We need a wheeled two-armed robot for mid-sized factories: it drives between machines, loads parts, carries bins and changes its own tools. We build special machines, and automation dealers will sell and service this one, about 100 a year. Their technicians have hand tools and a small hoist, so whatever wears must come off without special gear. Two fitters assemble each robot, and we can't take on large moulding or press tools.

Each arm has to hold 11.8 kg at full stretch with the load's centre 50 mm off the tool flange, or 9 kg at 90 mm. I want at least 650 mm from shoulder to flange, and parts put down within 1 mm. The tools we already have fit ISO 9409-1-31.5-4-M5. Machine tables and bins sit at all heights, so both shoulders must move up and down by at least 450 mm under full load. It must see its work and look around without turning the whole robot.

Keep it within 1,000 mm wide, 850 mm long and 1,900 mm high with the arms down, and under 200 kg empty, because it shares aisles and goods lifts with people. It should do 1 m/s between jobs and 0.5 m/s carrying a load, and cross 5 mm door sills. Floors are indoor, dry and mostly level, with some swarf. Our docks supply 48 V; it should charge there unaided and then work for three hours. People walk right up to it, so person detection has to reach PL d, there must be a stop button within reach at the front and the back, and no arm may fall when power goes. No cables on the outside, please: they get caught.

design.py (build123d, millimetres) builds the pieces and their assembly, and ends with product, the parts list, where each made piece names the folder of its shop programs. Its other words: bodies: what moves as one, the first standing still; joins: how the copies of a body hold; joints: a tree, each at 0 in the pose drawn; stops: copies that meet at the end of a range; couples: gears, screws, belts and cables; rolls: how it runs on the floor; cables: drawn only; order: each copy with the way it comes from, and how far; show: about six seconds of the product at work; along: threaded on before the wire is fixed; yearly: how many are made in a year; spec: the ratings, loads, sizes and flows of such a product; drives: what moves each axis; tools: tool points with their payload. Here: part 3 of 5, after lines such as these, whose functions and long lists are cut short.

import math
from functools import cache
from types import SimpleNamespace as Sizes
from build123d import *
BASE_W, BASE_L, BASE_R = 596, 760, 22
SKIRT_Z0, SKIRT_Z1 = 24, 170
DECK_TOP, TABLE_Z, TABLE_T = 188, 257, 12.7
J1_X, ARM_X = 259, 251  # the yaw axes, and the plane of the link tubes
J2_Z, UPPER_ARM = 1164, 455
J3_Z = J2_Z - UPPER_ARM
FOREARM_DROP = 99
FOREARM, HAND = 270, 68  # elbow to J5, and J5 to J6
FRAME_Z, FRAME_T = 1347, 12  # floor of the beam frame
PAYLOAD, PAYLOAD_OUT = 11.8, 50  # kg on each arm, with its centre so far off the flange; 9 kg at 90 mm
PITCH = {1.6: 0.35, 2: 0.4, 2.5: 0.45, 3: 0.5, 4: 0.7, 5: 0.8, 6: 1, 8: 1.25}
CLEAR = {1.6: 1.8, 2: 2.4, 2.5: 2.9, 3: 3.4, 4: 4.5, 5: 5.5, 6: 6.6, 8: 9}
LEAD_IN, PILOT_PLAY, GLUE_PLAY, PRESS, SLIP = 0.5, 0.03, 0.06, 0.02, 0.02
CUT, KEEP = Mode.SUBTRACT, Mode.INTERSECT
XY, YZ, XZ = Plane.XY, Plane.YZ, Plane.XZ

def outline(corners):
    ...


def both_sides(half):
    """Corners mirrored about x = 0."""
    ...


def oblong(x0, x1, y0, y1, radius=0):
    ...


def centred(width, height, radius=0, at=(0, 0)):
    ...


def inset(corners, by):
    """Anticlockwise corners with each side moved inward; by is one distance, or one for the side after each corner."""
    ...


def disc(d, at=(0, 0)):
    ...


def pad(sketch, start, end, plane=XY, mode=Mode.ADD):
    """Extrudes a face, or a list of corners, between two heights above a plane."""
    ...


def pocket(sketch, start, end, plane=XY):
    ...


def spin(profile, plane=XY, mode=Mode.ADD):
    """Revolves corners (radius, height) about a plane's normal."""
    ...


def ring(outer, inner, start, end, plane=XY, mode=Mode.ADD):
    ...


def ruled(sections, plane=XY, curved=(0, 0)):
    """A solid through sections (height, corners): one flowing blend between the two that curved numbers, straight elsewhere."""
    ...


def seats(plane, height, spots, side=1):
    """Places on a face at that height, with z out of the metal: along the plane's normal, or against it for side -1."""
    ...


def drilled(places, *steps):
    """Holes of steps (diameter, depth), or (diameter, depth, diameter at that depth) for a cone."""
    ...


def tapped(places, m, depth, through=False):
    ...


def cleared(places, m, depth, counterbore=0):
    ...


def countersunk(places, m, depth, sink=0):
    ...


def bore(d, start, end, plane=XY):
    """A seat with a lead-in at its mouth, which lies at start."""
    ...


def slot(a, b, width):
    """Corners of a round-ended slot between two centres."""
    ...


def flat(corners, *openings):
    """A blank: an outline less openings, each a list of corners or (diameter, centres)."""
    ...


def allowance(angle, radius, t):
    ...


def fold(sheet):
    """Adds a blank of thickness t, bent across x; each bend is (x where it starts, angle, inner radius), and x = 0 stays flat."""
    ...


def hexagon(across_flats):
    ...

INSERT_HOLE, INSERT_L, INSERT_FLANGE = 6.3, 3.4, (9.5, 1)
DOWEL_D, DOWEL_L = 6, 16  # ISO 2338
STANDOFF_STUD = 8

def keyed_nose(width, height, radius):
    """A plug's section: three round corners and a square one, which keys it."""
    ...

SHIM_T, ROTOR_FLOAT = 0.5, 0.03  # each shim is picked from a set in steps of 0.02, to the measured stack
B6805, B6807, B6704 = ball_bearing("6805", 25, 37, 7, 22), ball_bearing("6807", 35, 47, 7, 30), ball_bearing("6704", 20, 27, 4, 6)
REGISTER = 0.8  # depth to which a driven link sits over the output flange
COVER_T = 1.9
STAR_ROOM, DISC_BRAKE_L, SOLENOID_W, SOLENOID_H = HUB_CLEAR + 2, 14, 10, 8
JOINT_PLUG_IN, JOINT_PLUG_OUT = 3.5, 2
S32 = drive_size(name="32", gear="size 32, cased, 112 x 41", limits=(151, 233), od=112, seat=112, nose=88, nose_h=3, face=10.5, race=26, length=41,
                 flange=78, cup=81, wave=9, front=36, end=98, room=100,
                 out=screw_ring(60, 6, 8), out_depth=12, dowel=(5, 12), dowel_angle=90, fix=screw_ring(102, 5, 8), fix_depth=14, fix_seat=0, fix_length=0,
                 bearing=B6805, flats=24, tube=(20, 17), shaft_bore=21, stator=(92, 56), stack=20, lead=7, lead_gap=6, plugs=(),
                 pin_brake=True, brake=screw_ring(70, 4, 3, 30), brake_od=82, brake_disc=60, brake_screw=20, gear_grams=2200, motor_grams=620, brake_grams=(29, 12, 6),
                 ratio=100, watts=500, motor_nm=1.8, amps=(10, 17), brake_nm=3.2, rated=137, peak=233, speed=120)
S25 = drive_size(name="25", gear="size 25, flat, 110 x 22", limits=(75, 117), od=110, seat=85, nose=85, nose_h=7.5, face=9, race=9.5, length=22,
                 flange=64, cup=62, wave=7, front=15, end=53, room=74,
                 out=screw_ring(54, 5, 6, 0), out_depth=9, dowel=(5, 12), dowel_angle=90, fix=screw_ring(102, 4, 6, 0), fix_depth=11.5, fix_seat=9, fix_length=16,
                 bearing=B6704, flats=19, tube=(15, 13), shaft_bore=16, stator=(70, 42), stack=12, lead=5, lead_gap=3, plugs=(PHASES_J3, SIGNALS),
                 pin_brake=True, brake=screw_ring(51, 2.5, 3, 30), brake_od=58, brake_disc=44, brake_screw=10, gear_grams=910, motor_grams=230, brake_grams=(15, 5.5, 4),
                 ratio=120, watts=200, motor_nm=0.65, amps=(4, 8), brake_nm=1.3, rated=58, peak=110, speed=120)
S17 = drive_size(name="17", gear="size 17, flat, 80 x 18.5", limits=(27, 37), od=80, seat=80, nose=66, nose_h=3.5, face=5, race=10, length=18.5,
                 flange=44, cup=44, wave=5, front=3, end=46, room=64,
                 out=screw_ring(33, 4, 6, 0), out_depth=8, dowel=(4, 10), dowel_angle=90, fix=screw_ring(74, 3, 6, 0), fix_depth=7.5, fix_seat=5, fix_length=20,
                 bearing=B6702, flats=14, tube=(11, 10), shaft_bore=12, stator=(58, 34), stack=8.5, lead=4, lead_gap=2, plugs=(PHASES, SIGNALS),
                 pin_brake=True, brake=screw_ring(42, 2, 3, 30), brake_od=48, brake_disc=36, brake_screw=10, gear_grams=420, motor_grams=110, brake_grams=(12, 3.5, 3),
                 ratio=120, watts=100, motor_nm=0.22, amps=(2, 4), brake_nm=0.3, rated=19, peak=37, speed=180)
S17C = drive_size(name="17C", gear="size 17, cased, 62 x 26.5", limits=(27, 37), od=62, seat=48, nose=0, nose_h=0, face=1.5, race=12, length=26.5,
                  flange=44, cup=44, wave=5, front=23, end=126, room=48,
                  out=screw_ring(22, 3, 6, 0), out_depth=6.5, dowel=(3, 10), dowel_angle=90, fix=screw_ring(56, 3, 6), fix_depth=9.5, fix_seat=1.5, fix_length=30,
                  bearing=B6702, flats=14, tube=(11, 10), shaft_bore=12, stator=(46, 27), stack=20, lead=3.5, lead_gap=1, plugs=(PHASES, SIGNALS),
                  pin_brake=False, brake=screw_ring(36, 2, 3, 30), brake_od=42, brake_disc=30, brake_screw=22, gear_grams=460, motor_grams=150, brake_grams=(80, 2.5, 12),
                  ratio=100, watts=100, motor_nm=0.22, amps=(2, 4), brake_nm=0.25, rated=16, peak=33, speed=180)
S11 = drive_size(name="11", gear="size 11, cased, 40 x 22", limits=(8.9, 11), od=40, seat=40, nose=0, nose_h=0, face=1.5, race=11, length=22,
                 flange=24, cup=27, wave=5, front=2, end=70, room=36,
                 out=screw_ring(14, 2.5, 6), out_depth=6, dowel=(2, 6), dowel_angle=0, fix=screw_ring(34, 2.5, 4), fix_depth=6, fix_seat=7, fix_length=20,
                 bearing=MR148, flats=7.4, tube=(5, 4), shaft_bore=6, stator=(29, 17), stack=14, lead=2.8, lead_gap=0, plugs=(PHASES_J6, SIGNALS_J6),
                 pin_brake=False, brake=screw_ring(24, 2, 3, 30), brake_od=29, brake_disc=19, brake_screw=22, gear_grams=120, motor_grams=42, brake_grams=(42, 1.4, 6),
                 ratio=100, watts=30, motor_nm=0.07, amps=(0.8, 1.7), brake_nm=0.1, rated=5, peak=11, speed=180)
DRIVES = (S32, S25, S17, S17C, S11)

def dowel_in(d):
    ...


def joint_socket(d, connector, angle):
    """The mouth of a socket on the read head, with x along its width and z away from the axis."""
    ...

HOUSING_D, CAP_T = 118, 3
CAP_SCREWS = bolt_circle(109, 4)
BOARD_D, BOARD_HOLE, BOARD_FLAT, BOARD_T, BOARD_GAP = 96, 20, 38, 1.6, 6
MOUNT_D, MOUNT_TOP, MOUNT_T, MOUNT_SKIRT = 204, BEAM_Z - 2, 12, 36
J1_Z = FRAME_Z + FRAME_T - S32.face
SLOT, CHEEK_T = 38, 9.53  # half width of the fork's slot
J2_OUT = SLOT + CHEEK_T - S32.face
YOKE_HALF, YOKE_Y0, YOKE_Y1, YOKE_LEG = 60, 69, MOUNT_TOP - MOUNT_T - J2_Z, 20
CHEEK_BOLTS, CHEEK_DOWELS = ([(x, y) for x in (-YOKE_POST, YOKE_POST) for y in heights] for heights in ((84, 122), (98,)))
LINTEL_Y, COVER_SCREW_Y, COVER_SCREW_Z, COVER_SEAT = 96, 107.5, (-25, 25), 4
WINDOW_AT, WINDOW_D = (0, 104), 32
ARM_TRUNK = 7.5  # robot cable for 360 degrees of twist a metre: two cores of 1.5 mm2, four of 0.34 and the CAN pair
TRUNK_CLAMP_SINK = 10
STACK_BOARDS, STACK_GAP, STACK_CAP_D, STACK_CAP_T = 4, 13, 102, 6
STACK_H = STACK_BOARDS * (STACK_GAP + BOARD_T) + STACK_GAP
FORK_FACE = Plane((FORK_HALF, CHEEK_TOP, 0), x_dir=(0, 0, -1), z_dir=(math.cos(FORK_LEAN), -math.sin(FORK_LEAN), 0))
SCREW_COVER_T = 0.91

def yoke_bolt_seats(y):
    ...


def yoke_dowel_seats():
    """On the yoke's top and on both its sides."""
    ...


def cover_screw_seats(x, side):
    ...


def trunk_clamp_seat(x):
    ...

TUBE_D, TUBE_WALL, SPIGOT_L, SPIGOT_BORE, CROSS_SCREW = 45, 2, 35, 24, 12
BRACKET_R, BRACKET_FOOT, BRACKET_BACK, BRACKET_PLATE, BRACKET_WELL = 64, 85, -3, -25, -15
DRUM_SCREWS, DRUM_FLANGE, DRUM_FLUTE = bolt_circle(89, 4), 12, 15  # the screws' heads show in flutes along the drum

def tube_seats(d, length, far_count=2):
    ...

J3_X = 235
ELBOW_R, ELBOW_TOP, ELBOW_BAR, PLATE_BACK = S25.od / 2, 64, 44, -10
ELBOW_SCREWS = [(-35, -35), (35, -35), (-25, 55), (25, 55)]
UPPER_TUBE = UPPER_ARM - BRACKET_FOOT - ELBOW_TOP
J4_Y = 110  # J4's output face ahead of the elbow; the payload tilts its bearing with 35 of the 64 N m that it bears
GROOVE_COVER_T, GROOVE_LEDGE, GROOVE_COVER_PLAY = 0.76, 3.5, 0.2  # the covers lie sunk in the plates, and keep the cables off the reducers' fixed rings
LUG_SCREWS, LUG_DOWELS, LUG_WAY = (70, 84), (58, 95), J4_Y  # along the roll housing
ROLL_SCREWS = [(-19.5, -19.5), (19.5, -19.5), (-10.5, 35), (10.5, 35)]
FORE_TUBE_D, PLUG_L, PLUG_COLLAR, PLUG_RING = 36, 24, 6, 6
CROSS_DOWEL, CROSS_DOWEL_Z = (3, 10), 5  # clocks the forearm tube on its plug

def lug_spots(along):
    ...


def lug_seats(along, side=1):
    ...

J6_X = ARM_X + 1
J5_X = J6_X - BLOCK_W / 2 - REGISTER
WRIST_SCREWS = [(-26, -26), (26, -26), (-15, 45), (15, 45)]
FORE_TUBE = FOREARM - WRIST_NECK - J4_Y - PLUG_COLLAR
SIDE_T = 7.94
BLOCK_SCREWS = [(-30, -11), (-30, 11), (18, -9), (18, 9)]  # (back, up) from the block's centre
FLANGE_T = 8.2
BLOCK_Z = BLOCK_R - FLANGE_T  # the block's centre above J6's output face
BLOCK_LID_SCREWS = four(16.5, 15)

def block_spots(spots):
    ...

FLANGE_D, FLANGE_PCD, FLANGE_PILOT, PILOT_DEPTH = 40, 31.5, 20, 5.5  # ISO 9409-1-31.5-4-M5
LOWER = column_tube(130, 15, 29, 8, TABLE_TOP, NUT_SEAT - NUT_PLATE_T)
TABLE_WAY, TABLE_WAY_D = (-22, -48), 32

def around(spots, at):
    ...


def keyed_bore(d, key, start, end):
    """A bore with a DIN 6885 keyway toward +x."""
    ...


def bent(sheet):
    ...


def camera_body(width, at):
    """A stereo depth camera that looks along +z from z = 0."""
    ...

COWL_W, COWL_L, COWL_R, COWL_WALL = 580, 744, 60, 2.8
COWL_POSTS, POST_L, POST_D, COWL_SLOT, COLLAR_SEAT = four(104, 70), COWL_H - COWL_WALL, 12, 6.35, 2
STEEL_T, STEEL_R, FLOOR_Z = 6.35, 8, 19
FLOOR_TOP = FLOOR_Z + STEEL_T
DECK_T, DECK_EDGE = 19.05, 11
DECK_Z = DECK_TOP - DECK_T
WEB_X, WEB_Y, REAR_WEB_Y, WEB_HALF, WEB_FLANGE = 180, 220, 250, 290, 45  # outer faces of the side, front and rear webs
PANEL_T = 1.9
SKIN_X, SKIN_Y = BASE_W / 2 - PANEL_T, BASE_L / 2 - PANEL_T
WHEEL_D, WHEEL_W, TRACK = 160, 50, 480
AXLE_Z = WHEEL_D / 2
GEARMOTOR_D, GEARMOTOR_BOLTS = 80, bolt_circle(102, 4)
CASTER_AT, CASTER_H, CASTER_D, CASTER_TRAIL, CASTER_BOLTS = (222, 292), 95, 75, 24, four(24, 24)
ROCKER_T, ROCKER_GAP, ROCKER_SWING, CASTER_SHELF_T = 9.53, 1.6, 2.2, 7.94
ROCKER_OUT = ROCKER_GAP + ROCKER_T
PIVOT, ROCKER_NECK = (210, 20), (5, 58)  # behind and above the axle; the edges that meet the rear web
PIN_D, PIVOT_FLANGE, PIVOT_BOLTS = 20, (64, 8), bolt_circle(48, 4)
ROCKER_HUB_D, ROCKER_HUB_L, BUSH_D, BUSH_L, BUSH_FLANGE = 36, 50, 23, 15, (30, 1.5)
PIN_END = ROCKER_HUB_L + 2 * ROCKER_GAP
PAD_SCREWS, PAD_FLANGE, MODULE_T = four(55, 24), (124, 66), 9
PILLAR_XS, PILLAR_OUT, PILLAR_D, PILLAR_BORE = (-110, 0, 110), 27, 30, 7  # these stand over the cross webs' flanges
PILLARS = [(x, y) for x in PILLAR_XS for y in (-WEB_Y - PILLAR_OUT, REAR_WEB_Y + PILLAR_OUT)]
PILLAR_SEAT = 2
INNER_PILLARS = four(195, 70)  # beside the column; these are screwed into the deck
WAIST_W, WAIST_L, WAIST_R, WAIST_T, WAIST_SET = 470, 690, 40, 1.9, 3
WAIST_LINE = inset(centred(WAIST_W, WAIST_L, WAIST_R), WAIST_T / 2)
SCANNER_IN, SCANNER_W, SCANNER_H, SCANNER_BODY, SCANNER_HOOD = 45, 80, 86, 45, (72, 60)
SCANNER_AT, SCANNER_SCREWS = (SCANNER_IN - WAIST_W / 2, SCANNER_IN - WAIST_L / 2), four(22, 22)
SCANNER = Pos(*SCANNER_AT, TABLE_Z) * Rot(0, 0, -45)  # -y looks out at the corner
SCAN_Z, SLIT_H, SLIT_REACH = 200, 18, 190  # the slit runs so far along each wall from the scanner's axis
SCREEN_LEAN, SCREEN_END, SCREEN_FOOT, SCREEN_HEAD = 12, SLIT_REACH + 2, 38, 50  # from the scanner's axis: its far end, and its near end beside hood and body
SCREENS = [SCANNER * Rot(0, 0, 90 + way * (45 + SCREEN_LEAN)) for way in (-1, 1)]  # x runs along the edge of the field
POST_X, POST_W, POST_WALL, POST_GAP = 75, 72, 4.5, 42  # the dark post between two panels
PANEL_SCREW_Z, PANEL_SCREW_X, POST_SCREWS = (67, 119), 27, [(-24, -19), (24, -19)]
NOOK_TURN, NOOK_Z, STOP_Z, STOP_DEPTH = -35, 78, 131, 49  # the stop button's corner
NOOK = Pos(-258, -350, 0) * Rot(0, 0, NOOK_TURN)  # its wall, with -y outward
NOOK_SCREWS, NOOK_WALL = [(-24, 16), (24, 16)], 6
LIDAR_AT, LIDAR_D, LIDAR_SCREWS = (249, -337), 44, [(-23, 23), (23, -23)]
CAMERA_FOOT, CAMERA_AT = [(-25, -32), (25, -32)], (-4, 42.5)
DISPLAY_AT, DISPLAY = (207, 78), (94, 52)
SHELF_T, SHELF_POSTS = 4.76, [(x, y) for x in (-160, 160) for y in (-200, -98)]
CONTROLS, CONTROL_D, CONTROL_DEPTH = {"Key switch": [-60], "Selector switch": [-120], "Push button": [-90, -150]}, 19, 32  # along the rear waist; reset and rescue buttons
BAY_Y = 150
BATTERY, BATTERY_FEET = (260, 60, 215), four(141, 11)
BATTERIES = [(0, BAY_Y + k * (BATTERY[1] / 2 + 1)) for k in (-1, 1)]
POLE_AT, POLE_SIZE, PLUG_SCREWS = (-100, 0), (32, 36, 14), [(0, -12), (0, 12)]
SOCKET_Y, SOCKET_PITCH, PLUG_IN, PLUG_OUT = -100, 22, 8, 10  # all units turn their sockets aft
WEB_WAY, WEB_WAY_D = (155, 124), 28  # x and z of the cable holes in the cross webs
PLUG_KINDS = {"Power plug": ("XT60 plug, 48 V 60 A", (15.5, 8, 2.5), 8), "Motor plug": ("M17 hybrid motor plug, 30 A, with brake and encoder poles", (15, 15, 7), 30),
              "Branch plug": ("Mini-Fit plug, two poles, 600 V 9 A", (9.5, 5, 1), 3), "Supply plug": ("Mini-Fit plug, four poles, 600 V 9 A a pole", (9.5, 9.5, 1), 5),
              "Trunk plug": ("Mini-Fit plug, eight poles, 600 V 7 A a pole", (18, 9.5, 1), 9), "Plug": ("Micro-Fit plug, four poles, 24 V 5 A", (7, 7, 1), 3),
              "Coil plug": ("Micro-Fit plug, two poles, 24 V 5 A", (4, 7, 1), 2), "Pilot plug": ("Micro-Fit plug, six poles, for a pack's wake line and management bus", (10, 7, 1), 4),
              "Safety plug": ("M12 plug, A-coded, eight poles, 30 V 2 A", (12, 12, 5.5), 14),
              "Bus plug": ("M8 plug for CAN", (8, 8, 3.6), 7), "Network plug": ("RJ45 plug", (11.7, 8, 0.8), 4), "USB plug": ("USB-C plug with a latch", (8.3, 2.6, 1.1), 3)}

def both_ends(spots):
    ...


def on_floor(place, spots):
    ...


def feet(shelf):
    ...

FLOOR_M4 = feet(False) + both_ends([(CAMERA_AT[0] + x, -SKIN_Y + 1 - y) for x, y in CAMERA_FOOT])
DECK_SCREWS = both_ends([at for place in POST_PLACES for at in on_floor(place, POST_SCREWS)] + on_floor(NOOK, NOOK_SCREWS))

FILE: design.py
def floor_blank():
    x, y, (cx, cy) = SKIN_X - 1, SKIN_Y - 1, CASTER_AT
    half = [(-x, -WEB_Y - 6, 4), (-150, -WEB_Y - 6, 20), (-150, -y, 6), (x, -y, BASE_R - 3), (x, -95, 6), (WEB_X, -95, 6), (WEB_X, 95, 6), (x, 95, 6)]
    return flat([*half, *((-a, -b, r) for a, b, r in half)], (134, both_ends([(cx, -cy)])))


def make_floor_plate():
    with BuildPart() as floor:
        pad(floor_blank(), 0, STEEL_T)
        tapped(seats(XY, STEEL_T, FLOOR_M4), 4, STEEL_T, through=True)
        tapped(seats(XY, STEEL_T, [foot for pack in BATTERIES for foot in around(BATTERY_FEET, pack)]), 6, STEEL_T, through=True)
        cleared(seats(XY, STEEL_T, SHELF_POSTS), 4, STEEL_T)
    return floor.part


def rocker_stops():
    """Heights above the floor plate at which a rocker's neck meets the rear web, at the two ends of its swing."""
    swing, pivot = math.radians(ROCKER_SWING), AXLE_Z + PIVOT[1] - FLOOR_TOP
    return [pivot + (edge - PIVOT[1]) / math.cos(swing) + way * (REAR_WEB_Y - PIVOT[0]) * math.tan(swing) for way, edge in zip((-1, 1), ROCKER_NECK)]


def cross_web_sheet(rear=False):
    """x up from the floor plate, then out along the flange that carries the deck. The rear one is slotted for the rockers, and cut away under
    the slots for the castors' swivel."""
    start = DECK_Z - FLOOR_TOP - STEEL_T - STEEL_R
    end = start + allowance(90, STEEL_R, STEEL_T) + WEB_FLANGE - STEEL_R
    openings = [centred(56, 90, 14, (62, y)) for y in (-85, 85)] + [(WEB_WAY_D, [(WEB_WAY[1] - FLOOR_TOP, side * WEB_WAY[0]) for side in (-1, 1)])]
    low, high = rocker_stops()
    waist, horn, root = 12 - WEB_X, -WEB_X - ROCKER_OUT - 2, -WEB_X - 0.5
    slotted = [(0, waist), (27, waist), (47, horn), (low, horn), (low, root), (high, root), (high, -WEB_HALF)]
    half = [*(slotted if rear else [(0, -WEB_HALF)]), (end, -WEB_HALF)]
    return Sizes(t=STEEL_T, blank=flat([*half, *((x, -y) for x, y in reversed(half))], *openings), bends=[(start, 90, STEEL_R)])


def make_cross_web(rear=False):
    with BuildPart() as web:
        fold(cross_web_sheet(rear))
        tapped(seats(YZ, DECK_Z - FLOOR_TOP, [(x, PILLAR_OUT + STEEL_T) for x in PILLAR_XS]), 6, STEEL_T, through=True)
    return web.part


def side_web_blank():
    """x aft and y up from the axle; the gearmotor rises and falls in the slot."""
    front, rear, low, high = STEEL_T - WEB_Y, REAR_WEB_Y - STEEL_T, FLOOR_TOP - AXLE_Z, DECK_Z - STEEL_T - STEEL_R - AXLE_Z
    corners = [(front, low), (rear - 8, low), (rear - 8, -24), (rear, -16), (rear, high), (front, high)]
    return flat(corners, centred(GEARMOTOR_D + 5, GEARMOTOR_D + 18, GEARMOTOR_D / 2), (PIN_D + 0.2, [PIVOT]))


def make_side_web():
    with BuildPart() as web:
        pad(side_web_blank(), 0, STEEL_T)
        tapped(seats(XY, STEEL_T, around(PIVOT_BOLTS, PIVOT)), 6, STEEL_T, through=True)
    return web.part


def make_rocker():
    """Drawn like the side web. It carries the gearmotor ahead of its pivot, and is welded to the castor's shelf behind the rear web."""
    (low, high), shelf, tail = ROCKER_NECK, CASTER_H + CASTER_SHELF_T - AXLE_Z, CASTER_AT[1] + 36
    corners = [(-52, -52, 14), (52, -52, 14), (100, -18, 30), (PIVOT[0] + 14, -18, 12), (PIVOT[0] + 30, low, 3), (REAR_WEB_Y + 3, low, 2), (REAR_WEB_Y + 5, shelf), (tail, shelf),
               (tail, shelf + 10, 4), (REAR_WEB_Y + 18, high, 10), (-52, high, 14)]
    with BuildPart() as rocker:
        pad(flat(corners, (GEARMOTOR_D + 0.5, [(0, 0)]), (ROCKER_HUB_D + 0.3, [PIVOT])), 0, ROCKER_T)
        tapped(seats(XY, ROCKER_T, GEARMOTOR_BOLTS + around(PIVOT_BOLTS, PIVOT)), 6, ROCKER_T, through=True)
    return rocker.part


def make_caster_shelf():
    """About the castor's axis, x outward."""
    with BuildPart() as shelf:
        pad(oblong(WEB_X - 5 - CASTER_AT[0], 36, -36, 36, 5), 0, CASTER_SHELF_T)
        tapped(seats(XY, CASTER_SHELF_T, CASTER_BOLTS), 6, CASTER_SHELF_T, through=True)
    return shelf.part


def make_rocker_pin():
    """z = 0 is the side web's outer face; its flange lies against the inner one."""
    r, flange, back = (PIN_D - 0.04) / 2, PIVOT_FLANGE[0] / 2, -STEEL_T - PIVOT_FLANGE[1]
    with BuildPart() as pin:
        spin([(0, back), (flange, back), (flange, -STEEL_T), (r, -STEEL_T), (r, PIN_END - 1), (r - 1, PIN_END), (0, PIN_END)])
        countersunk(seats(XY, back, PIVOT_BOLTS, -1), 6, PIVOT_FLANGE[1])
        tapped(seats(XY, PIN_END, [(0, 0)]), 8, 20)
    return pin.part


def make_rocker_hub():
    r, flange, end = ROCKER_HUB_D / 2, PIVOT_FLANGE[0] / 2, ROCKER_GAP + ROCKER_HUB_L
    with BuildPart() as hub:
        spin([(0, ROCKER_GAP), (r - 0.5, ROCKER_GAP), (r, ROCKER_GAP + 0.5), (r, ROCKER_OUT), (flange, ROCKER_OUT), (flange, ROCKER_OUT + PIVOT_FLANGE[1]),
              (r, ROCKER_OUT + PIVOT_FLANGE[1]), (r, end), (0, end)])
        for mouth in (ROCKER_GAP, end):
            bore(BUSH_D, mouth, ROCKER_GAP + ROCKER_HUB_L / 2)
        cleared(seats(XY, ROCKER_OUT + PIVOT_FLANGE[1], PIVOT_BOLTS), 6, PIVOT_FLANGE[1])
    return hub.part


def make_rocker_bush():
    """Its flange lies under z = 0."""
    with BuildPart() as bush:
        ring(BUSH_D + 2 * PRESS, PIN_D, 0, BUSH_L)
        ring(BUSH_FLANGE[0], PIN_D, -BUSH_FLANGE[1], 0)
    return bush.part


def make_pad_bracket():
    """Stands on the floor plate behind the rear window, and takes the push of docking."""
    with BuildPart() as bracket:
        pad(oblong(-PAD_FLANGE[0] / 2, PAD_FLANGE[0] / 2, FLOOR_TOP - DISPLAY_AT[1], PAD_FLANGE[1] / 2), 0, STEEL_T)
        tapped(seats(XY, STEEL_T, PAD_SCREWS), 4, STEEL_T, through=True)
    return bracket.part


def caster_bracket_sheet():
    """y runs out from the cross web."""
    start, length = 36, CASTER_AT[1] - WEB_Y + 36
    side = start + allowance(90, STEEL_R, STEEL_T)
    return Sizes(t=STEEL_T, blank=flat(both_sides([(side + 36, 0), (side + 36, 20), (side + 16, length)])), bends=[(start, 90, STEEL_R), (-start, 90, STEEL_R)])


def make_caster_bracket():
    with BuildPart() as bracket:
        fold(caster_bracket_sheet())
        tapped(seats(XY, 0, around(CASTER_BOLTS, (0, CASTER_AT[1] - WEB_Y)), -1), 6, STEEL_T, through=True)
    return bracket.part


def make_caster_plate():
    with BuildPart() as plate:
        pad(centred(64, 64, 6), CASTER_H - 4, CASTER_H)
        ring(54, 0, CASTER_H - 10, CASTER_H - 4)
        ring(12, 0, CASTER_H - 17, CASTER_H - 10)
        cleared(seats(XY, CASTER_H, CASTER_BOLTS), 6, 4)
    return plate.part


def make_caster_fork():
    axle = (CASTER_TRAIL, CASTER_D / 2)
    with BuildPart() as fork:
        ring(54, 12.1, CASTER_H - 18, CASTER_H - 10.05)
        for x in (-16.5, 13.5):
            pad([(-20, CASTER_H - 18), (axle[0] - 8, axle[1] - 10, 8), (axle[0] + 12, axle[1] - 10, 8), (axle[0] + 12, axle[1] + 14), (20, CASTER_H - 18)], x, x + 3, YZ)
        pad(disc(10, axle), -13.5, 13.5, YZ)
    return fork.part


def make_caster_wheel():
    with BuildPart() as wheel:
        spin([(5.05, -13.3), (12, -13.3), (12, -10), (28, -10), (28, -12.5), (CASTER_D / 2, -12.5, 4), (CASTER_D / 2, 12.5, 4), (28, 12.5), (28, 10), (12, 10), (12, 13.3), (5.05, 13.3)])
    return wheel.part


# Along the axle: z outward from the rocker's outer face.
HUB_IN = TRACK / 2 - WHEEL_W / 2 - WEB_X - ROCKER_OUT
HUB_OUT = HUB_IN + 36


def make_gearmotor():
    with BuildPart() as motor:
        ring(GEARMOTOR_D, 0, -135, 0)
        ring(70, 0, -170, -135)
        pad(centred(92, 92, 8), 0, 10)
        ring(56, 0, 10, HUB_IN - 4)
        ring(25.1, 0, -60, HUB_IN, mode=CUT)
        cleared(seats(XY, 10, GEARMOTOR_BOLTS), 6, 10)
    return motor.part


def make_gearmotor_shaft():
    with BuildPart() as shaft:
        ring(25, 0, -59.9, HUB_IN)
        ring(20, 0, HUB_IN, HUB_OUT - 0.5)
        pad(oblong(0, 12.5, -3, 3), HUB_IN + 3, HUB_OUT - 4)
        drilled(seats(XY, HUB_OUT - 0.5, [(0, 0)]), (8, 20))
    return shaft.part


def make_drive_wheel():
    r, far = WHEEL_D / 2, HUB_IN + WHEEL_W
    with BuildPart() as wheel:
        spin([(0, HUB_IN), (22, HUB_IN), (22, HUB_IN + 14), (58, HUB_IN + 14), (58, HUB_IN), (r, HUB_IN, 5), (r, far, 5), (58, far), (58, HUB_OUT - 8), (22, HUB_OUT - 8), (22, HUB_OUT), (0, HUB_OUT)])
        keyed_bore(20 + PRESS, 6, HUB_IN, far)
    return wheel.part


def nook_cut(behind):
    """The corner that the stop button's wall cuts off."""
    return on_floor(NOOK, [(-90, behind), (-90, -60), (90, -60), (90, behind)])


def waist_groove(start, end):
    pocket(flat(inset(WAIST_LINE, -1.6), inset(WAIST_LINE, 1.6)), start, end)


def screen_ways(root):
    """The ends of the grooves that the screens stand in."""
    return [ends for place in SCREENS for ends in zip(*(both_ends(on_floor(place, [(x, 0)])) for x in (root + 1.2, SCREEN_END - 1.2)))]


def screen_grooves(root, start, end):
    for ends in screen_ways(root):
        pocket(slot(*ends, 3.2), start, end)


SKIN = inset(centred(BASE_W, BASE_L, BASE_R), PANEL_T + 0.1)
DECK_OPENING = centred(344, 424, 8)


def make_deck():
    with BuildPart() as deck:
        add(ruled([(0, SKIN), (DECK_T - DECK_EDGE, SKIN), (DECK_T, inset(SKIN, DECK_EDGE))]))
        for turn in (0, 180):
            pocket(nook_cut(3.3), 0, DECK_T, Plane(Rot(0, 0, turn)))
        pocket(DECK_OPENING, 0, DECK_T)
        waist_groove(DECK_T - WAIST_SET, DECK_T)
        screen_grooves(SCREEN_FOOT, DECK_T - WAIST_SET, DECK_T)
        drilled(seats(XY, DECK_T, both_ends([SCANNER_AT])), (SCANNER_HOOD[0] - 4, DECK_T))
        drilled(seats(XY, DECK_T, PILLARS + INNER_PILLARS), (PILLAR_D + 0.2, PILLAR_SEAT))
        cleared(seats(XY, DECK_T, PILLARS), 6, DECK_T)
        tapped(seats(XY, DECK_T - PILLAR_SEAT, INNER_PILLARS), 6, 12)
        drilled(seats(XY, DECK_T, DECK_SCREWS), (9, 11), (4.5, DECK_T))
        for x, y in both_ends([LIDAR_AT]):
            drilled(seats(XY, DECK_T, [(x, y)]), (LIDAR_D + 1, DECK_T))
            tapped(seats(XY, 0, around(LIDAR_SCREWS, (x, y)), -1), 4, 7)
    return deck.part


def make_pillar():
    length, r, inner = TABLE_Z - DECK_TOP + PILLAR_SEAT, PILLAR_D / 2, PILLAR_BORE / 2
    with BuildPart() as pillar:
        spin([(inner, 0), (r - 0.5, 0), (r, 0.5), (r, length - 0.5), (r - 0.5, length), (inner, length)])
    return pillar.part


WAIST_H = TABLE_Z - DECK_TOP + 2 * WAIST_SET - 0.2


def waist_sheet(rear=False):
    r = WAIST_R - WAIST_T
    start = WAIST_W / 2 - WAIST_R
    end = start + allowance(90, r, WAIST_T) + WAIST_L / 2 - WAIST_R - 0.3
    holes = [(x, WAIST_H / 2) for xs in CONTROLS.values() for x in xs if rear]
    reach, lintel = SLIT_REACH + SCANNER_IN - WAIST_R, SCAN_Z + SLIT_H / 2 - DECK_TOP + WAIST_SET
    near, far = start - reach, start + allowance(90, r, WAIST_T) + reach
    corners = [(-end, 0), (near, 0), (near, lintel, 4), (far, lintel, 4), (far, 0), (end, 0), (end, WAIST_H), (-end, WAIST_H)]
    return Sizes(t=WAIST_T, blank=flat(corners, (CONTROL_D + 0.2, holes)), bends=[(start, 90, r), (-start, 90, r)])


def make_waist(rear=False):
    return bent(waist_sheet(rear))


def make_scanner():
    """z = 0 is its foot, which lies against the table; the hood hangs down."""
    r, (wide, narrow) = SCANNER_W / 2, SCANNER_HOOD
    with BuildPart() as scanner:
        pad(both_sides([(r, -r, r), (r, r, 12)]), -SCANNER_BODY, 0)
        spin([(0, -SCANNER_BODY), (wide / 2, -SCANNER_BODY), (narrow / 2, -SCANNER_H, 2), (0, -SCANNER_H)])
        drilled(seats(XY, 0, SCANNER_SCREWS), (5, 9))
    return scanner.part


def make_screen():
    step = TABLE_Z - SCANNER_BODY - 1 - DECK_TOP + WAIST_SET
    with BuildPart() as screen:
        pad([(SCREEN_FOOT, 0), (SCREEN_END, 0), (SCREEN_END, WAIST_H), (SCREEN_HEAD, WAIST_H), (SCREEN_HEAD, step, 1), (SCREEN_FOOT, step)], 0, WAIST_T)
    return screen.part


def make_control(kind):
    """A 19 mm panel switch; z = 0 lies on the panel."""
    r = CONTROL_D / 2
    with BuildPart() as switch:
        spin([(0, -CONTROL_DEPTH), (r - 1, -CONTROL_DEPTH), (r - 1, -14), (r, -14), (r, 0), (11, 0), (11, 1), (10, 2), (7.5, 2), (7.5, 3), (0, 3)])
        if kind == "Key switch":
            pocket(centred(2, 8), -6, 3)
        if kind == "Selector switch":
            pad(centred(4, 13, 1.5), 3, 11)
    return switch.part


def make_control_nut():
    with BuildPart() as nut:
        pad(flat(hexagon(22), (CONTROL_D, [(0, 0)])), -WAIST_T - 3, -WAIST_T)
    return nut.part


TABLE_OPENINGS = [centred(346, 126, 6, (0, y)) for y in (-BAY_Y, BAY_Y)]


def make_table():
    """The plate that carries the column; its edge is the dark line under the cowl."""
    with BuildPart() as table:
        pad(flat(centred(COWL_W, COWL_L, COWL_R), *TABLE_OPENINGS, (TABLE_WAY_D, [TABLE_WAY])), 0, TABLE_T)
        waist_groove(0, WAIST_SET)
        screen_grooves(SCREEN_HEAD, 0, WAIST_SET)
        cleared(seats(XY, 0, both_ends(on_floor(SCANNER, SCANNER_SCREWS)), -1), 5, TABLE_T)
        cleared(seats(XY, 0, LOWER.ports, -1), 8, TABLE_T)
        cleared(seats(XY, 0, PILLARS + INNER_PILLARS, -1), 6, TABLE_T)
        cleared(seats(XY, 0, COWL_POSTS, -1), 4, TABLE_T)
    return table.part


def post_section():
    """y points outward, from the inside of the panels."""
    half, gap = POST_W / 2, POST_GAP / 2
    with BuildSketch() as section:
        add(outline(both_sides([(10, -9, 12), (gap - 1, 0, 3), (half, 0), (half, -POST_WALL, 1), (22.5, -POST_WALL, 1.5), (22.5, -19), (19, -19), (19, -5.6, 1), (11.3, -12.5, 15)])))
        with Locations(*POST_SCREWS):
            Circle(5)
            Circle(1.7, mode=CUT)
    return section.face()


def make_post():
    with BuildPart() as post:
        pad(post_section(), FLOOR_TOP + 0.3, DECK_Z)
        tapped(panel_screw_seats(0), 3, POST_WALL, through=True)
    return post.part


def panel_screw_seats(out):
    return seats(XZ, -out, [(x, z) for x in (-PANEL_SCREW_X, PANEL_SCREW_X) for z in PANEL_SCREW_Z], -1)


def panel_run():
    """Where a panel's corner starts and ends on its blank, and where the blank ends."""
    start = BASE_W / 2 - BASE_R
    past = start + allowance(90, BASE_R - PANEL_T, PANEL_T)
    return start, past, past + BASE_L / 2 - BASE_R - POST_GAP / 2


def panel_holes(front, side):
    return 3.4, [(x, z) for x in (front, side) for z in PANEL_SCREW_Z]


def stop_panel_sheet():
    start, past, end = panel_run()
    edge, low, margin = POST_X - POST_GAP / 2, NOOK_Z - 3, PANEL_SCREW_X - POST_GAP / 2
    x, z = CAMERA_AT
    blank = flat([(edge, SKIRT_Z0, 8), (edge, SKIRT_Z1, 8), (-211, SKIRT_Z1, 6), (-234, low, 14), (-past - 30, low, 14), (-past - 48, SKIRT_Z1, 6), (-end, SKIRT_Z1, 8),
                  (-end, SKIRT_Z0 + 9, 8), (-162, SKIRT_Z0 + 9, 10), (-144, SKIRT_Z0, 10)], slot((x - 32, z), (x + 32, z), 16), panel_holes(edge - margin, margin - end))
    return Sizes(t=PANEL_T, blank=blank, bends=[(-start, -90, BASE_R - PANEL_T)])


def window_panel_sheet():
    start, past, end = panel_run()
    edge, margin = POST_X + POST_GAP / 2, PANEL_SCREW_X - POST_GAP / 2
    blank = flat(oblong(edge, end, SKIRT_Z0, SKIRT_Z1, 8), centred(*DISPLAY, 1.5, DISPLAY_AT), panel_holes(edge + margin, end - margin))
    return Sizes(t=PANEL_T, blank=blank, bends=[(start, -90, BASE_R - PANEL_T)])


def make_stop_panel():
    return bent(stop_panel_sheet())


def make_window_panel():
    return bent(window_panel_sheet())


def stop_place():
    return NOOK * Pos(0, 0, STOP_Z) * Rot(90, 0, 0)

def make_stop_nook():
    """The black corner that sinks the stop button inside the base's outline."""
    corner = [(0.2 - SKIN_X, 0.2 - SKIN_Y, BASE_R - PANEL_T), (-200, 0.2 - SKIN_Y), (-200, -290), (0.2 - SKIN_X, -290)]
    with BuildPart() as nook:
        pad(nook_cut(NOOK_WALL), NOOK_Z - 5, DECK_Z)
        pad(nook_cut(3), DECK_Z, DECK_TOP)
        pad(on_floor(NOOK, oblong(-34, 34, 3, 23)), DECK_Z - 14, DECK_Z)
        pad(corner, NOOK_Z - 5, DECK_TOP, mode=KEEP)
        for wing in (oblong(-240, -200, 0.2 - SKIN_Y, 2.7 - SKIN_Y), oblong(0.2 - SKIN_X, 2.7 - SKIN_X, -330, -300)):
            pad(wing, NOOK_Z - 5, DECK_Z)
        pocket(nook_cut(0), NOOK_Z, DECK_TOP)
        drilled([stop_place()], (22.3, NOOK_WALL))  # IEC 60947-5-1 panel hole
        drilled(seats(XY, DECK_Z, on_floor(NOOK, NOOK_SCREWS)), (3.4, 14))
    return nook.part


def make_stop_button():
    with BuildPart() as button:
        spin([(0, -16), (11, -16), (11, 0), (15, 0), (15, 6), (11, 8), (11, 13), (20, 13), (20, 27, 3), (0, 28)])
    return button.part


def make_stop_contacts():
    with BuildPart() as block:
        ring(29, 22, -NOOK_WALL - 14, -NOOK_WALL)
        pad(centred(28, 28, 2), -STOP_DEPTH, -NOOK_WALL - 14)
    return block.part


def make_lidar():
    """z = 0 lies against the deck's underside."""
    r, top = LIDAR_D / 2, DECK_T + 25
    with BuildPart() as lidar:
        pad(centred(56, 56, 5), -4, 0)
        ring(50, 0, -18, -4)
        spin([(0, 0), (r, 0), (r, top, r - 1), (0, top)])
        cleared(seats(XY, 0, LIDAR_SCREWS), 4, 4)
    return lidar.part


def make_base_camera():
    """Looks along +z; its foot lies toward -y."""
    foot = FLOOR_TOP - CAMERA_AT[1]
    with BuildPart() as camera:
        camera_body(82, (0, 0))
        pad(oblong(-32, 32, foot, foot + 5), -38, -4)
        cleared(seats(XZ, -foot, CAMERA_FOOT), 4, 5)
    return camera.part


def make_display():
    """z = 0 lies against the panel."""
    with BuildPart() as module:
        pad(centred(DISPLAY[0] + 14, DISPLAY[1] + 14, 3), -MODULE_T, 0)
        pad(centred(DISPLAY[0] - 1, DISPLAY[1] - 1, 1.5), 0, 1)
    return module.part


def make_charging_pad():
    """Two contacts in the rear window"""
    with BuildPart() as module:
        pad(centred(*PAD_FLANGE, 3), -MODULE_T, 0)
        pad(centred(DISPLAY[0] - 1, DISPLAY[1] - 1, 1.5), 0, 1)
        for y in (-12, 12):
            pad(centred(76, 14, 2, (0, y)), 1, PANEL_T)
        cleared(seats(XY, 0, PAD_SCREWS), 4, MODULE_T, 4.2)
    return module.part


SHELF = centred(338, 122, 6, (0, -BAY_Y))


def make_shelf():
    with BuildPart() as shelf:
        pad(flat(SHELF, (CLEAR[4], SHELF_POSTS)), 0, SHELF_T)
        tapped(seats(XY, SHELF_T, feet(True)), 4, SHELF_T, through=True)
    return shelf.part


def make_spacer_post():
    with BuildPart() as post:
        ring(POST_D, 0, 0, POST_L)
        tapped(seats(XY, POST_L, [(0, 0)]) + seats(XY, 0, [(0, 0)], -1), 4, 12)
    return post.part


def make_electric(unit):
    width, length, height = unit.size
    with BuildPart() as case:
        pad(centred(20, length + 22, 3), 0, 3)
        pad(centred(width, length, 3), 0, height)
        for k in range(unit.fins):
            pocket(centred(4, length, 0, ((k + 0.5 - unit.fins / 2) * (width - 8) / unit.fins, 0)), height - 8, height)
        cleared(seats(XY, 3, unit.feet), 4, 3)
        for port, socket in unit.sockets.items():
            pocket(keyed_nose(*PLUG_KINDS[unit.kinds[port]][1]), -PLUG_IN, 0, Plane(socket))
    return case.part


def make_plug(kind):
    width, height, corner = PLUG_KINDS[kind][1]
    with BuildPart() as plug:
        pad(keyed_nose(width, height, corner), -PLUG_IN, 0)
        pad(centred(width + 3, height + 3, min(corner + 1, 5)), 0, PLUG_OUT)
    return plug.part


def plug_seats_on_battery(out):
    return seats(XY, BATTERY[2] + out, around(PLUG_SCREWS, POLE_AT))


def make_battery():
    width, length, height = BATTERY
    with BuildPart() as battery:
        pad(centred(width + 40, length - 20, 6), 0, 4)
        pad(centred(width, length, 8), 0, height)
        pad(flat(oblong(-60, 60, height - 10, height + 36, 10), oblong(-50, 50, height, height + 26, 5)), -6, 6, XZ)  # handle
        cleared(seats(XY, 4, BATTERY_FEET), 6, 4)
        drilled(plug_seats_on_battery(0), (3, 8))
        pocket(keyed_nose(22, 12, 4), height - PLUG_IN, height, Plane((*POLE_AT, 0)))
    return battery.part


def make_battery_plug():
    with BuildPart() as plug:
        pad(centred(*POLE_SIZE[:2], 3), 0, POLE_SIZE[2])
        pad(keyed_nose(21.8, 11.8, 3.9), 0.5 - PLUG_IN, 0)
        cleared(seats(XY, POLE_SIZE[2], PLUG_SCREWS), 3, POLE_SIZE[2])
    return plug.part


# ================================================================ putting it together
PIECES, PLACES, BODIES, JOINS, JOINTS, COUPLES, MOTORS, TOOLS, ORDER = {}, {}, {"base": []}, [], [], [], [], [], []
ALU, SHEET_ALU, STEEL, SHAFT_STEEL, STAINLESS = "aluminium 6061-T6", "aluminium 5052-H32", "mild steel S235", "steel C45", "stainless steel 304"
WHITE, PALE, DARK, BLACK = "#f2f1ee paint", "#d9d7d3 paint", "#47474a paint", "#19191b paint"
UP, DOWN = (0, 0, 1), (0, 0, -1)
SIDES = {-1: "left", 1: "right"}
SCREW_KINDS = {"Cap": "ISO4762 M", "Sunk": "ISO10642 M", "Button": "ISO7380 M", "Set": "ISO4026 M", "Tapping": "TAPPING "}


def made(material, finish, *names):
    for name in names:
        PIECES[name] = {"folder": name.lower().replace(" ", "_"), "material": material, "finish": finish}


def bought(name, what, grams, finish="steel", material="steel", threads=(), **more):
    PIECES[name] = {"bought": what, "grams": round(grams, 1), "finish": finish, "material": material, **({"threads": list(threads)} if threads else {}), **more}


def thread(places, m, depth, male=False, pitch=None):
    return [{"male": male, "d": m, "pitch": pitch or PITCH[m], "from": tuple(p.position), "to": tuple((p * Pos(0, 0, -depth)).position)} for p in places]


def toward(place, x=0, y=0, z=1):
    """A direction of a place, in the product."""
    return [round(v, 6) for v in (place * Pos(x, y, z)).position - place.position]


def at(place, x=0, y=0, z=0):
    return [round(v, 3) for v in (place * Pos(x, y, z)).position]


def copy(name, body, place):
    PLACES.setdefault(name, []).append(place)
    BODIES.setdefault(body, []).append(name := f"{name}-{len(PLACES[name])}")
    return name


def put(steps, copies, way=None, travel=0, path=None):
    move = {"path": path} if path else {"from": list(way), "travel": travel} if way else {}
    steps.append({"put": copies if isinstance(copies, list) else [copies], **move})


def fit(steps, name, body, place, way=None, travel=0, path=None, to=None, by=None):
    """One copy in one step; to and by name the copy that it is joined to, and how."""
    put(steps, name := copy(name, body, place), way, travel, path)
    if to:
        JOINS.append([name, to, by])
    return name


def fit_group(steps, name, group, way=None, travel=0, path=None):
    steps.append({"group": name, "steps": group})
    put(steps, "@" + name, way, travel, path)


def screw(steps, kind, m, length, body, frame, places, sunk=0):
    """Screws, a step for each direction that they come from. Cap screws are class 12.9, and all machine screws have a locking patch."""
    name, ways = f"{kind} screw {'' if kind == 'Tapping' else 'M'}{m}x{length}", {}
    PIECES[name] = {"bought": f"{SCREW_KINDS[kind]}{m}x{length}"}
    for place in places:
        ways.setdefault(tuple(toward(frame * place)), []).append(copy(name, body, frame * place))
    for way, copies in ways.items():
        put(steps, copies, way, length + sunk + 2)


def hinge(name, on, moves, place, span=None, axis=None, **more):
    JOINTS.append({"name": name, "type": "hinge", "on": on, "moves": moves, "at": at(place), "axis": list(axis or toward(place)), **({"range": list(span)} if span else {}), **more})


def motor(joint, by, rated, peak, speed, brake=True):
    MOTORS.append({"joint": joint, "by": list(by), "rated": rated, "peak": peak, "speed": speed, "brake": brake})


def fit_bearing(steps, b, place, way, travel, inner, shaft, outer):
    """Pressed on shaft by its inner ring; inner and outer are the bodies of the two rings."""
    rings = []
    for ring_name, body, share in (("Inner", inner, 0.35), ("Outer", outer, 0.65)):
        bought(name := f"{ring_name} race {b.code}", f"sealed ball bearing {b.code}, {b.bore} x {b.od} x {b.width}", b.grams * share)
        rings.append(copy(name, body, place))
    JOINS.append([rings[0], shaft, "press"])
    put(steps, rings, way, travel)


def fit_dowel(steps, size, body, seat, depth, to):
    """Pressed so deep into the hole at seat."""
    name = "Dowel" if size == (DOWEL_D, DOWEL_L) else "Dowel {}x{}".format(*size)
    PIECES[name] = {"bought": "ISO2338 {}x{}".format(*size)}
    fit(steps, name, body, seat * Pos(0, 0, -depth), toward(seat), depth + 2, to=to, by="press")


def fit_grommet(steps, hole, wall, body, place, to, name=None):
    bought(name := name or f"Grommet {hole}", f"cable grommet for a {hole} mm hole in a {wall} mm wall", hole * (wall + 6) / 160, "black rubber", "rubber EPDM")
    fit(steps, name, body, place, toward(place), wall + 8, to=to, by="snap")


def fit_bush(steps, hole, body, place, to):
    bought(name := f"Cable bush {hole}", f"gripping cable bush for a {hole} mm hole", hole / 10, "black rubber", "rubber EPDM")
    fit(steps, name, body, place, toward(place, z=-1), 12, to=to, by="press")


def fit_insert(steps, body, place, to):
    bought("Insert", "flanged knurled press-in insert M4", 0.9, "brass", "brass", thread([Pos(0, 0, INSERT_L)], 4, INSERT_L + INSERT_FLANGE[1]))
    fit(steps, "Insert", body, place, toward(place, z=-1), 8, to=to, by="press")


def frame_at(origin, z, y):
    return Plane(origin, x_dir=Vector(*y).cross(Vector(*z)), z_dir=z).location


# ---------------------------------------------------------------- a joint drive
def list_drive(d):
    gear = f"strain wave reducer {d.gear}, {d.ratio}:1, {d.limits[0]} N m average and {d.limits[1]} peak, hollow, with crossed roller output bearing and lip seal"
    frameless = f"frameless brushless motor {d.stator[0]} x {d.stack}, 48 V {d.watts} W, {d.motor_nm} N m at {d.amps[0]} A, {d.amps[1]} A peak"
    kind = "solenoid pin brake with slipping star wheel" if d.pin_brake else f"disc brake, {DISC_BRAKE_L} long, with floating disc and square hub"
    brake, encoder = f"spring-applied {kind}, {d.brake_od} mm, 48 V, {d.brake_nm} N m", f"dual absolute inductive encoder {d.brake_od} with guide bush, 19 bit, 5 V, RS-485"
    ring_finish = "blackened steel" if d in (S32, S25) else "steel"
    bought(f"Output ring {d.name}", gear, 0.3 * d.gear_grams, threads=thread(seats(XY, 0, d.out.spots, -1), d.out.m, d.out_depth))
    ring_share = 0.15 if d is S25 else 0.29  # of the unit's mass; on size 25 the flange belongs to the circular spline
    bought(f"Outer ring {d.name}", gear, ring_share * d.gear_grams, ring_finish)
    bought(f"Lip seal {d.name}", gear, 0.002 * d.gear_grams, "black rubber", "rubber NBR")
    for name, share in (("Circular spline", 0.545 - ring_share), ("Flexspline", 0.025), ("Wave generator", 0.13)):
        bought(f"{name} {d.name}", gear, share * d.gear_grams)
    bought(f"Stator {d.name}", frameless, 0.7 * d.motor_grams, "copper")
    bought(f"Magnet ring {d.name}", frameless, 0.3 * d.motor_grams)
    for name, grams in zip(("Brake", "Brake disc", "Brake hub"), d.brake_grams):
        bought(f"{name} {d.name}", brake, grams, "blackened steel")
    bought(f"Read head {d.name}", encoder, d.brake_od / 6, "green plastic", "FR4")
    for name in ("Motor code ring", "Output code ring"):
        bought(f"{name} {d.name}", encoder, d.bearing.bore / 14, "green plastic", "FR4")
    bought(f"Tube bush {d.name}", encoder, d.tube[0] / 40, "white plastic", "acetal (POM)")
    bought(f"Shim {d.bearing.code}", f"precision shim ring {SHIM_T} for a {d.bearing.od} mm bearing seat", d.bearing.od ** 2 / 900)
    for c, _ in d.sockets:
        bought(c.name, f"latching side-entry wire-to-board plug, {c.poles} poles at {c.pitch} mm, {c.amps} A a pole", c.width / 30, "white plastic", "PA6")
    made(SHAFT_STEEL, "steel", f"Rotor shaft {d.name}")
    made(STAINLESS, "stainless steel", f"Cable tube {d.name}")


def build_drive(steps, d, joint, place, housing, fixed, moving, span, axis=None):
    """Fills a housing with its drive, and lists the joint. The rotor's bearings lie between the bulkhead's shoulder and a shim in the output
    ring, which take the wave generator's thrust either way."""
    rotor, part = f"{joint} rotor", lambda name: f"{name} {d.name}"
    front, back, clear, behind = toward(place, z=-1), toward(place), d.head1 + 10, d.end - d.wall1 + 5
    stator = fit(steps, part("Stator"), fixed, place, front, d.motor1 + 10, to=housing, by="glue")

    spindle = []
    shaft = fit(spindle, part("Rotor shaft"), rotor, place)
    magnets = fit(spindle, part("Magnet ring"), rotor, place, back, clear, to=shaft, by="glue")
    wave = fit(spindle, part("Wave generator"), rotor, place, front, clear, to=shaft, by="press")
    for z, way in ((d.race - d.bearing.width, front), (d.wall0, back)):
        fit_bearing(spindle, d.bearing, place * Pos(0, 0, z), way, 30, rotor, shaft, fixed if way is back else moving)
    fit_group(steps, rotor, spindle, front, clear)

    reducer = []
    gear = [copy(part(name), body, place) for name, body in (("Output ring", moving), ("Flexspline", moving), ("Outer ring", fixed), ("Circular spline", fixed), ("Lip seal", fixed))]
    put(reducer, gear)
    tube = fit(reducer, part("Cable tube"), moving, place, back, d.length + 5, to=gear[0], by="press")
    fit(reducer, f"Shim {d.bearing.code}", moving, place * Pos(0, 0, d.nose_floor), back, clear)
    fit_dowel(reducer, d.dowel, moving, place * seats(XY, 0, [d.dowel_at], -1)[0], dowel_in(d), gear[0])
    fit_group(steps, f"{joint} reducer", reducer, front, clear)
    if d.fix_length:
        screw(steps, "Cap", d.fix.m, d.fix_length, fixed, place, seats(XY, d.fix_seat, d.fix.spots, -1))

    put(steps, [copy(part("Brake"), fixed, place), copy(part("Brake disc"), rotor, place), hub := copy(part("Brake hub"), rotor, place)], back, behind)
    JOINS.append([hub, shaft, "press"])
    fit(steps, part("Motor code ring"), rotor, place, back, behind, to=hub, by="press")
    fit(steps, part("Output code ring"), moving, place, back, behind, to=tube, by="press")
    put(steps, [head := copy(part("Read head"), fixed, place), copy(part("Tube bush"), fixed, place)], back, behind)
    seat = d.head1
    if d is S32:
        put(steps, [copy(f"Spacer {BOARD_GAP}", fixed, place * p) for p in seats(XY, seat, d.brake.spots)], back, 25)
        board = fit(steps, "Driver board", fixed, place * Pos(0, 0, seat + BOARD_GAP), back, 25)
        seat += BOARD_GAP + BOARD_T
        if fixed == "beam":
            fit_bush(steps, BOARD_HOLE, fixed, place * seats(XY, seat, [(0, 0)], -1)[0], board)
    screw(steps, "Cap", d.brake.m, d.brake_screw, fixed, place, seats(XY, seat, d.brake.spots))
    for connector, angle in d.sockets:
        mouth = place * joint_socket(d, connector, angle)
        path = [toward(mouth, z=JOINT_PLUG_IN + 0.2), toward(place, z=behind)]
        fit(steps, connector.name, fixed, mouth, path=path, to=head, by="press")  # its latches aren't drawn

    hinge(joint, fixed, moving, place, span, axis)
    hinge(rotor, fixed, rotor, place, axis=axis)
    COUPLES.append({"follows": rotor, "drive": joint, "ratio": -d.ratio, "between": [wave, gear[1]], "unit": True})
    motor(joint, (stator, magnets), d.rated, d.peak, d.speed)


def shoulder_drive(joint, place, fixed, moving, span, axis=None):
    steps = []
    build_drive(steps, S32, joint, place, fit(steps, "Drive housing", fixed, place), fixed, moving, span, axis)
    fit(steps, "Drive cap", fixed, place * Pos(0, 0, S32.end), toward(place), 10)
    screw(steps, "Sunk", 3, 8, fixed, place, seats(XY, S32.end + CAP_T, CAP_SCREWS))
    return steps


def either_way(side, t):
    """A flat piece of thickness t that is drawn for the right is turned over for the left."""
    return Pos() if side > 0 else Pos(0, 0, t) * Rot(0, 180, 0)


def close_housing(steps, name, d, body, place, spots, kind="Sunk", side=1):
    fit(steps, name, body, place * Pos(0, 0, d.end) * either_way(side, COVER_T), toward(place), 10)
    screw(steps, kind, 2, 6, body, place, seats(XY, d.end + COVER_T, spots))


for size in DRIVES:
    list_drive(size)
bought(f"Spacer {BOARD_GAP}", f"aluminium spacer 8 x 4.3 x {BOARD_GAP}", 0.6, "aluminium", "aluminium")
bought("Standoff", f"hexagon standoff M4 x {STACK_GAP}, male and female", 4, "zinc steel",
       threads=thread([Pos()], 4, STANDOFF_STUD, True) + thread([Pos(0, 0, STACK_GAP)], 4, STANDOFF_STUD))
made("FR4", "green plastic", "Driver board", "Distribution board")
made(ALU, "#19191b anodised aluminium", "Drive housing", "Drive cap", "Stack cap", "Yoke", "Trunnion", "Upper tube", "Forearm tube")
made(ALU, PALE, "Arm mount", "Outer cheek", "Inner cheek", "Arm bracket", "Elbow housing", "Wrist housing", "Forearm plug",
     *(f"{name} {hand}" for name in ("Forearm plate", "Roll housing", "Wrist plate", "End block") for hand in SIDES.values()))
made(SHEET_ALU, PALE, "Elbow lid", "Roll lid", "Wrist lid", "Block lid", "Screw cover")
made(STAINLESS, "stainless steel", "Elbow groove cover", "Wrist groove cover")
made("PC-ABS", "#d9d7d3 plastic", "Fork cover left", "Fork cover right")
made("stainless steel 420", "stainless steel", "Tool flange")
bought("Trunk clamp", f"rubber-lined hinged clamp for a {ARM_TRUNK} mm cable, with an M4 insert", 5, "black plastic", "PA6", thread([Pos()], 4, 8))
bought("Tool contacts", "spring contact block, four poles, 24 V 1 A, with a 120 ohm CAN terminator", 0.4, "black plastic", "PA6")


# ---------------------------------------------------------------- an arm
def arm_frames(side):
    out = (side, 0, 0)
    fore_z = J3_Z - FOREARM_DROP
    return Sizes(j1=Pos(side * J1_X, 0, J1_Z) * Rot(0, 0, 90 * side), fork=frame_at((side * J1_X, 0, J2_Z), out, UP),
                 j2=frame_at((side * (J1_X + J2_OUT), 0, J2_Z), out, UP), j3=frame_at((side * J3_X, 0, J3_Z), out, UP),
                 j4=frame_at((side * ARM_X, -J4_Y, fore_z), (0, 1, 0), UP), j5=frame_at((side * J5_X, -FOREARM, fore_z), out, (0, 1, 0)),
                 j6=Pos(side * J6_X, -FOREARM - HAND, fore_z - BLOCK_Z))


def build_wrist(side, f):
    """From the forearm plate to the tool flange."""
    hand, out, inboard, ahead = SIDES[side], (side, 0, 0), (-side, 0, 0), (0, -1, 0)
    root, forearm, palm, flange = (f"{hand} {link}" for link in ("elbow", "forearm", "hand", "flange"))
    block, wrist, roll = [], [], []

    build_drive(block, S11, f"{hand} J6", f.j6, fit(block, f"End block {hand}", palm, f.j6), palm, flange, (-180, 180))
    close_housing(block, "Block lid", S11, palm, f.j6, BLOCK_LID_SCREWS)
    tool = fit(block, "Tool flange", flange, f.j6, DOWN, 10)
    screw(block, "Cap", 2.5, 8, flange, f.j6, seats(XY, PILOT_DEPTH - FLANGE_T, S11.out.spots, -1))
    fit(block, "Tool contacts", flange, f.j6 * Pos(0, 0, PILOT_DEPTH - FLANGE_T), DOWN, 10, to=tool, by="glue")
    TOOLS.append({"on": tool, "at": at(f.j6, z=-FLANGE_T - PAYLOAD_OUT), "payload_kg": PAYLOAD})

    housing = fit(wrist, "Wrist housing", forearm, f.j5)
    build_drive(wrist, S17, f"{hand} J5", f.j5, housing, forearm, palm, (-110, 110), (-1, 0, 0))
    close_housing(wrist, "Wrist lid", S17, forearm, f.j5, WRIST_SCREWS)
    covered = []
    plate = fit(covered, f"Wrist plate {hand}", palm, f.j5)
    fit(covered, "Wrist groove cover", palm, f.j5 * either_way(side, GROOVE_COVER_T), out, 10, to=plate, by="glue")
    fit_group(wrist, f"{hand} wrist plate", covered, inboard, 10)
    screw(wrist, "Sunk", 4, 14, palm, f.j5, seats(XY, REGISTER - SIDE_T, S17.out.spots, -1))
    fit_group(wrist, f"{hand} end block", block, out, 60)
    screw(wrist, "Sunk", 4, 14, palm, f.j5, seats(XY, REGISTER - SIDE_T, [(side * x, y) for x, y in block_spots(BLOCK_SCREWS)], -1))

    lug = fit(roll, f"Roll housing {hand}", root, f.j4)
    for seat in lug_seats(LUG_DOWELS, side):
        fit_dowel(roll, (DOWEL_D, DOWEL_L), root, f.j4 * seat, DOWEL_L / 2, lug)
    build_drive(roll, S17C, f"{hand} J4", f.j4, lug, root, forearm, (-175, 175))
    close_housing(roll, "Roll lid", S17C, root, f.j4, ROLL_SCREWS, "Cap", side)
    spigot_end = fit(roll, "Forearm plug", forearm, f.j4, ahead, 10)
    screw(roll, "Cap", 3, 35, forearm, f.j4, seats(XY, -PLUG_COLLAR - PLUG_L, S17C.out.spots, -1))
    along = f.j4 * Pos(0, 0, -PLUG_COLLAR - FORE_TUBE) * Rot(0, 0, 90)
    tube = fit(roll, "Forearm tube", forearm, along, ahead, PLUG_L + 10)
    fit_dowel(roll, CROSS_DOWEL, forearm, f.j4 * seats(XZ, FORE_TUBE_D / 2, [(0, -PLUG_COLLAR - CROSS_DOWEL_Z)])[0], CROSS_DOWEL[1], spigot_end)
    fit_group(roll, f"{hand} wrist", wrist, ahead, PLUG_L + 10)
    JOINS.append([housing, tube, "glue"])
    screw(roll, "Button", 3, 8, forearm, along, tube_seats(FORE_TUBE_D, FORE_TUBE, PLUG_RING))
    return roll


def build_arm(steps, side):
    f, hand, out, inboard = arm_frames(side), SIDES[side], (side, 0, 0), (-side, 0, 0)
    shoulder, upper, root = (f"{hand} {link}" for link in ("shoulder", "upper arm", "elbow"))

    fit_group(steps, f"{hand} J1 drive", shoulder_drive(f"{hand} J1", f.j1, "beam", shoulder, (-150, 150)), UP, 80)
    screw(steps, "Cap", 5, 55, "beam", f.j1, seats(XY, S32.face - FRAME_T, S32.fix.spots, -1))
    fit(steps, "Arm mount", shoulder, f.j1, DOWN, 30)
    screw(steps, "Cap", 6, 35, shoulder, f.j1, seats(XY, MOUNT_TOP - MOUNT_T - J1_Z, S32.out.spots, -1), sunk=MOUNT_SKIRT)
    pinned = []
    yoke = fit(pinned, "Yoke", shoulder, f.fork)
    for seat in yoke_dowel_seats():
        fit_dowel(pinned, (DOWEL_D, DOWEL_L), shoulder, f.fork * seat, DOWEL_L / 2, yoke)
    fit(pinned, "Trunk clamp", shoulder, f.fork * trunk_clamp_seat(YOKE_HALF - YOKE_LEG)[0], toward(f.fork, -1, 0, 0), 20)
    screw(pinned, "Cap", 4, 16, shoulder, f.fork, trunk_clamp_seat(YOKE_HALF - TRUNK_CLAMP_SINK), sunk=TRUNK_CLAMP_SINK)
    fit_group(steps, f"{hand} yoke", pinned, DOWN, 40)
    screw(steps, "Cap", 6, 60, shoulder, f.fork, yoke_bolt_seats(YOKE_Y0 + 40), sunk=40)

    fork = []
    outer = f.fork * Pos(0, 0, SLOT)
    fit_grommet(fork, WINDOW_D, CHEEK_T, shoulder, outer * Pos(*WINDOW_AT), fit(fork, "Outer cheek", shoulder, outer))
    fit_group(fork, f"{hand} J2 drive", shoulder_drive(f"{hand} J2", f.j2, shoulder, upper, (-110, 110), (-1, 0, 0)), out, 20)
    screw(fork, "Cap", 5, 45, shoulder, f.fork, seats(XY, SLOT + 5.2, S32.fix.spots, -1))
    bracket = fit(fork, "Arm bracket", upper, f.j2, inboard, 20)
    screw(fork, "Cap", 6, 25, upper, f.j2, seats(XY, BRACKET_WELL, S32.out.spots, -1), sunk=35)
    trunnion, inner = [], f.fork * Pos(0, 0, -SLOT) * Rot(0, 180, 0)
    fit_bearing(trunnion, B6807, inner, inboard, 15, upper, fit(trunnion, "Trunnion", upper, f.j2), shoulder)
    fit_group(fork, f"{hand} trunnion", trunnion, inboard, 55)
    screw(fork, "Cap", 4, 20, upper, f.j2, seats(XY, BRACKET_PLATE - DRUM_FLANGE, DRUM_SCREWS, -1), sunk=36)
    fit_group(steps, f"{hand} outer cheek", fork, out, 200)
    screw(steps, "Cap", 6, 20, shoulder, f.fork, seats(XY, SLOT + CHEEK_T, CHEEK_BOLTS))

    cheek = []
    fit_grommet(cheek, WINDOW_D, CHEEK_T, shoulder, inner * Pos(*WINDOW_AT), fit(cheek, "Inner cheek", shoulder, inner))
    for k in range(STACK_BOARDS + 1):  # the drivers of J3 to J6 face the cheek, so that all plugs stay clear of the cap's skirt
        z = CHEEK_T + k * (STACK_GAP + BOARD_T)
        put(cheek, [copy("Standoff", shoulder, inner * p) for p in seats(XY, z, S32.brake.spots)], inboard, 20)
        if k < STACK_BOARDS:
            fit(cheek, "Driver board", shoulder, inner * Pos(0, 0, z + STACK_GAP + BOARD_T) * Rot(0, 180, 0), inboard, 25)
    fit(cheek, "Stack cap", shoulder, inner * Pos(0, 0, CHEEK_T + STACK_H), inboard, 25)
    screw(cheek, "Cap", 4, 8, shoulder, inner, seats(XY, CHEEK_T + STACK_H + STACK_CAP_T - 4.2, S32.brake.spots))
    fit_group(steps, f"{hand} inner cheek", cheek, path=[[-side * 15, 0, 0], [0, 0, -40], [0, -250, 0]])
    screw(steps, "Cap", 6, 20, shoulder, inner, seats(XY, CHEEK_T, CHEEK_BOLTS))

    along = Pos(side * ARM_X, 0, J3_Z + ELBOW_TOP)
    tube = fit(steps, "Upper tube", upper, along, DOWN, SPIGOT_L + 10, to=bracket, by="glue")
    elbow = []
    housing = fit(elbow, "Elbow housing", upper, f.j3)
    build_drive(elbow, S25, f"{hand} J3", f.j3, housing, upper, root, (-90, 60), (-1, 0, 0))
    close_housing(elbow, "Elbow lid", S25, upper, f.j3, ELBOW_SCREWS)
    covered = []
    plate = fit(covered, f"Forearm plate {hand}", root, f.j3)
    fit(covered, "Elbow groove cover", root, f.j3, out, 10, to=plate, by="glue")
    fit_group(elbow, f"{hand} forearm plate", covered, inboard, 20)
    screw(elbow, "Cap", 5, 12, root, f.j3, seats(XY, PLATE_BACK + 5.2, S25.out.spots, -1))
    fit_group(elbow, f"{hand} forearm", build_wrist(side, f), out, 70)
    screw(elbow, "Cap", 6, 16, root, f.j3, seats(XY, PLATE_BACK + 6.2, [(side * x, y) for x, y in lug_spots(LUG_SCREWS)], -1))
    fit_group(steps, f"{hand} lower arm", elbow, DOWN, SPIGOT_L + 10)
    JOINS.append([housing, tube, "glue"])
    screw(steps, "Button", 4, 8, upper, along, tube_seats(TUBE_D, UPPER_TUBE))

    for half, name in SIDES.items():
        way = toward(f.fork, x=half, z=0)
        cover = fit(steps, f"Fork cover {name}", shoulder, f.fork, way, 110)
        screw(steps, "Cap", 4, 12, shoulder, f.fork, cover_screw_seats(YOKE_HALF + COVER_SEAT, half))
        face = f.fork * Rot(0, 90 - 90 * half, 0) * FORK_FACE.location
        fit(steps, "Screw cover", shoulder, face * Pos(0, 0, -SCREW_COVER_T), toward(face), 10, to=cover, by="glue")


# ---------------------------------------------------------------- the base
TURNS = (0, 180)
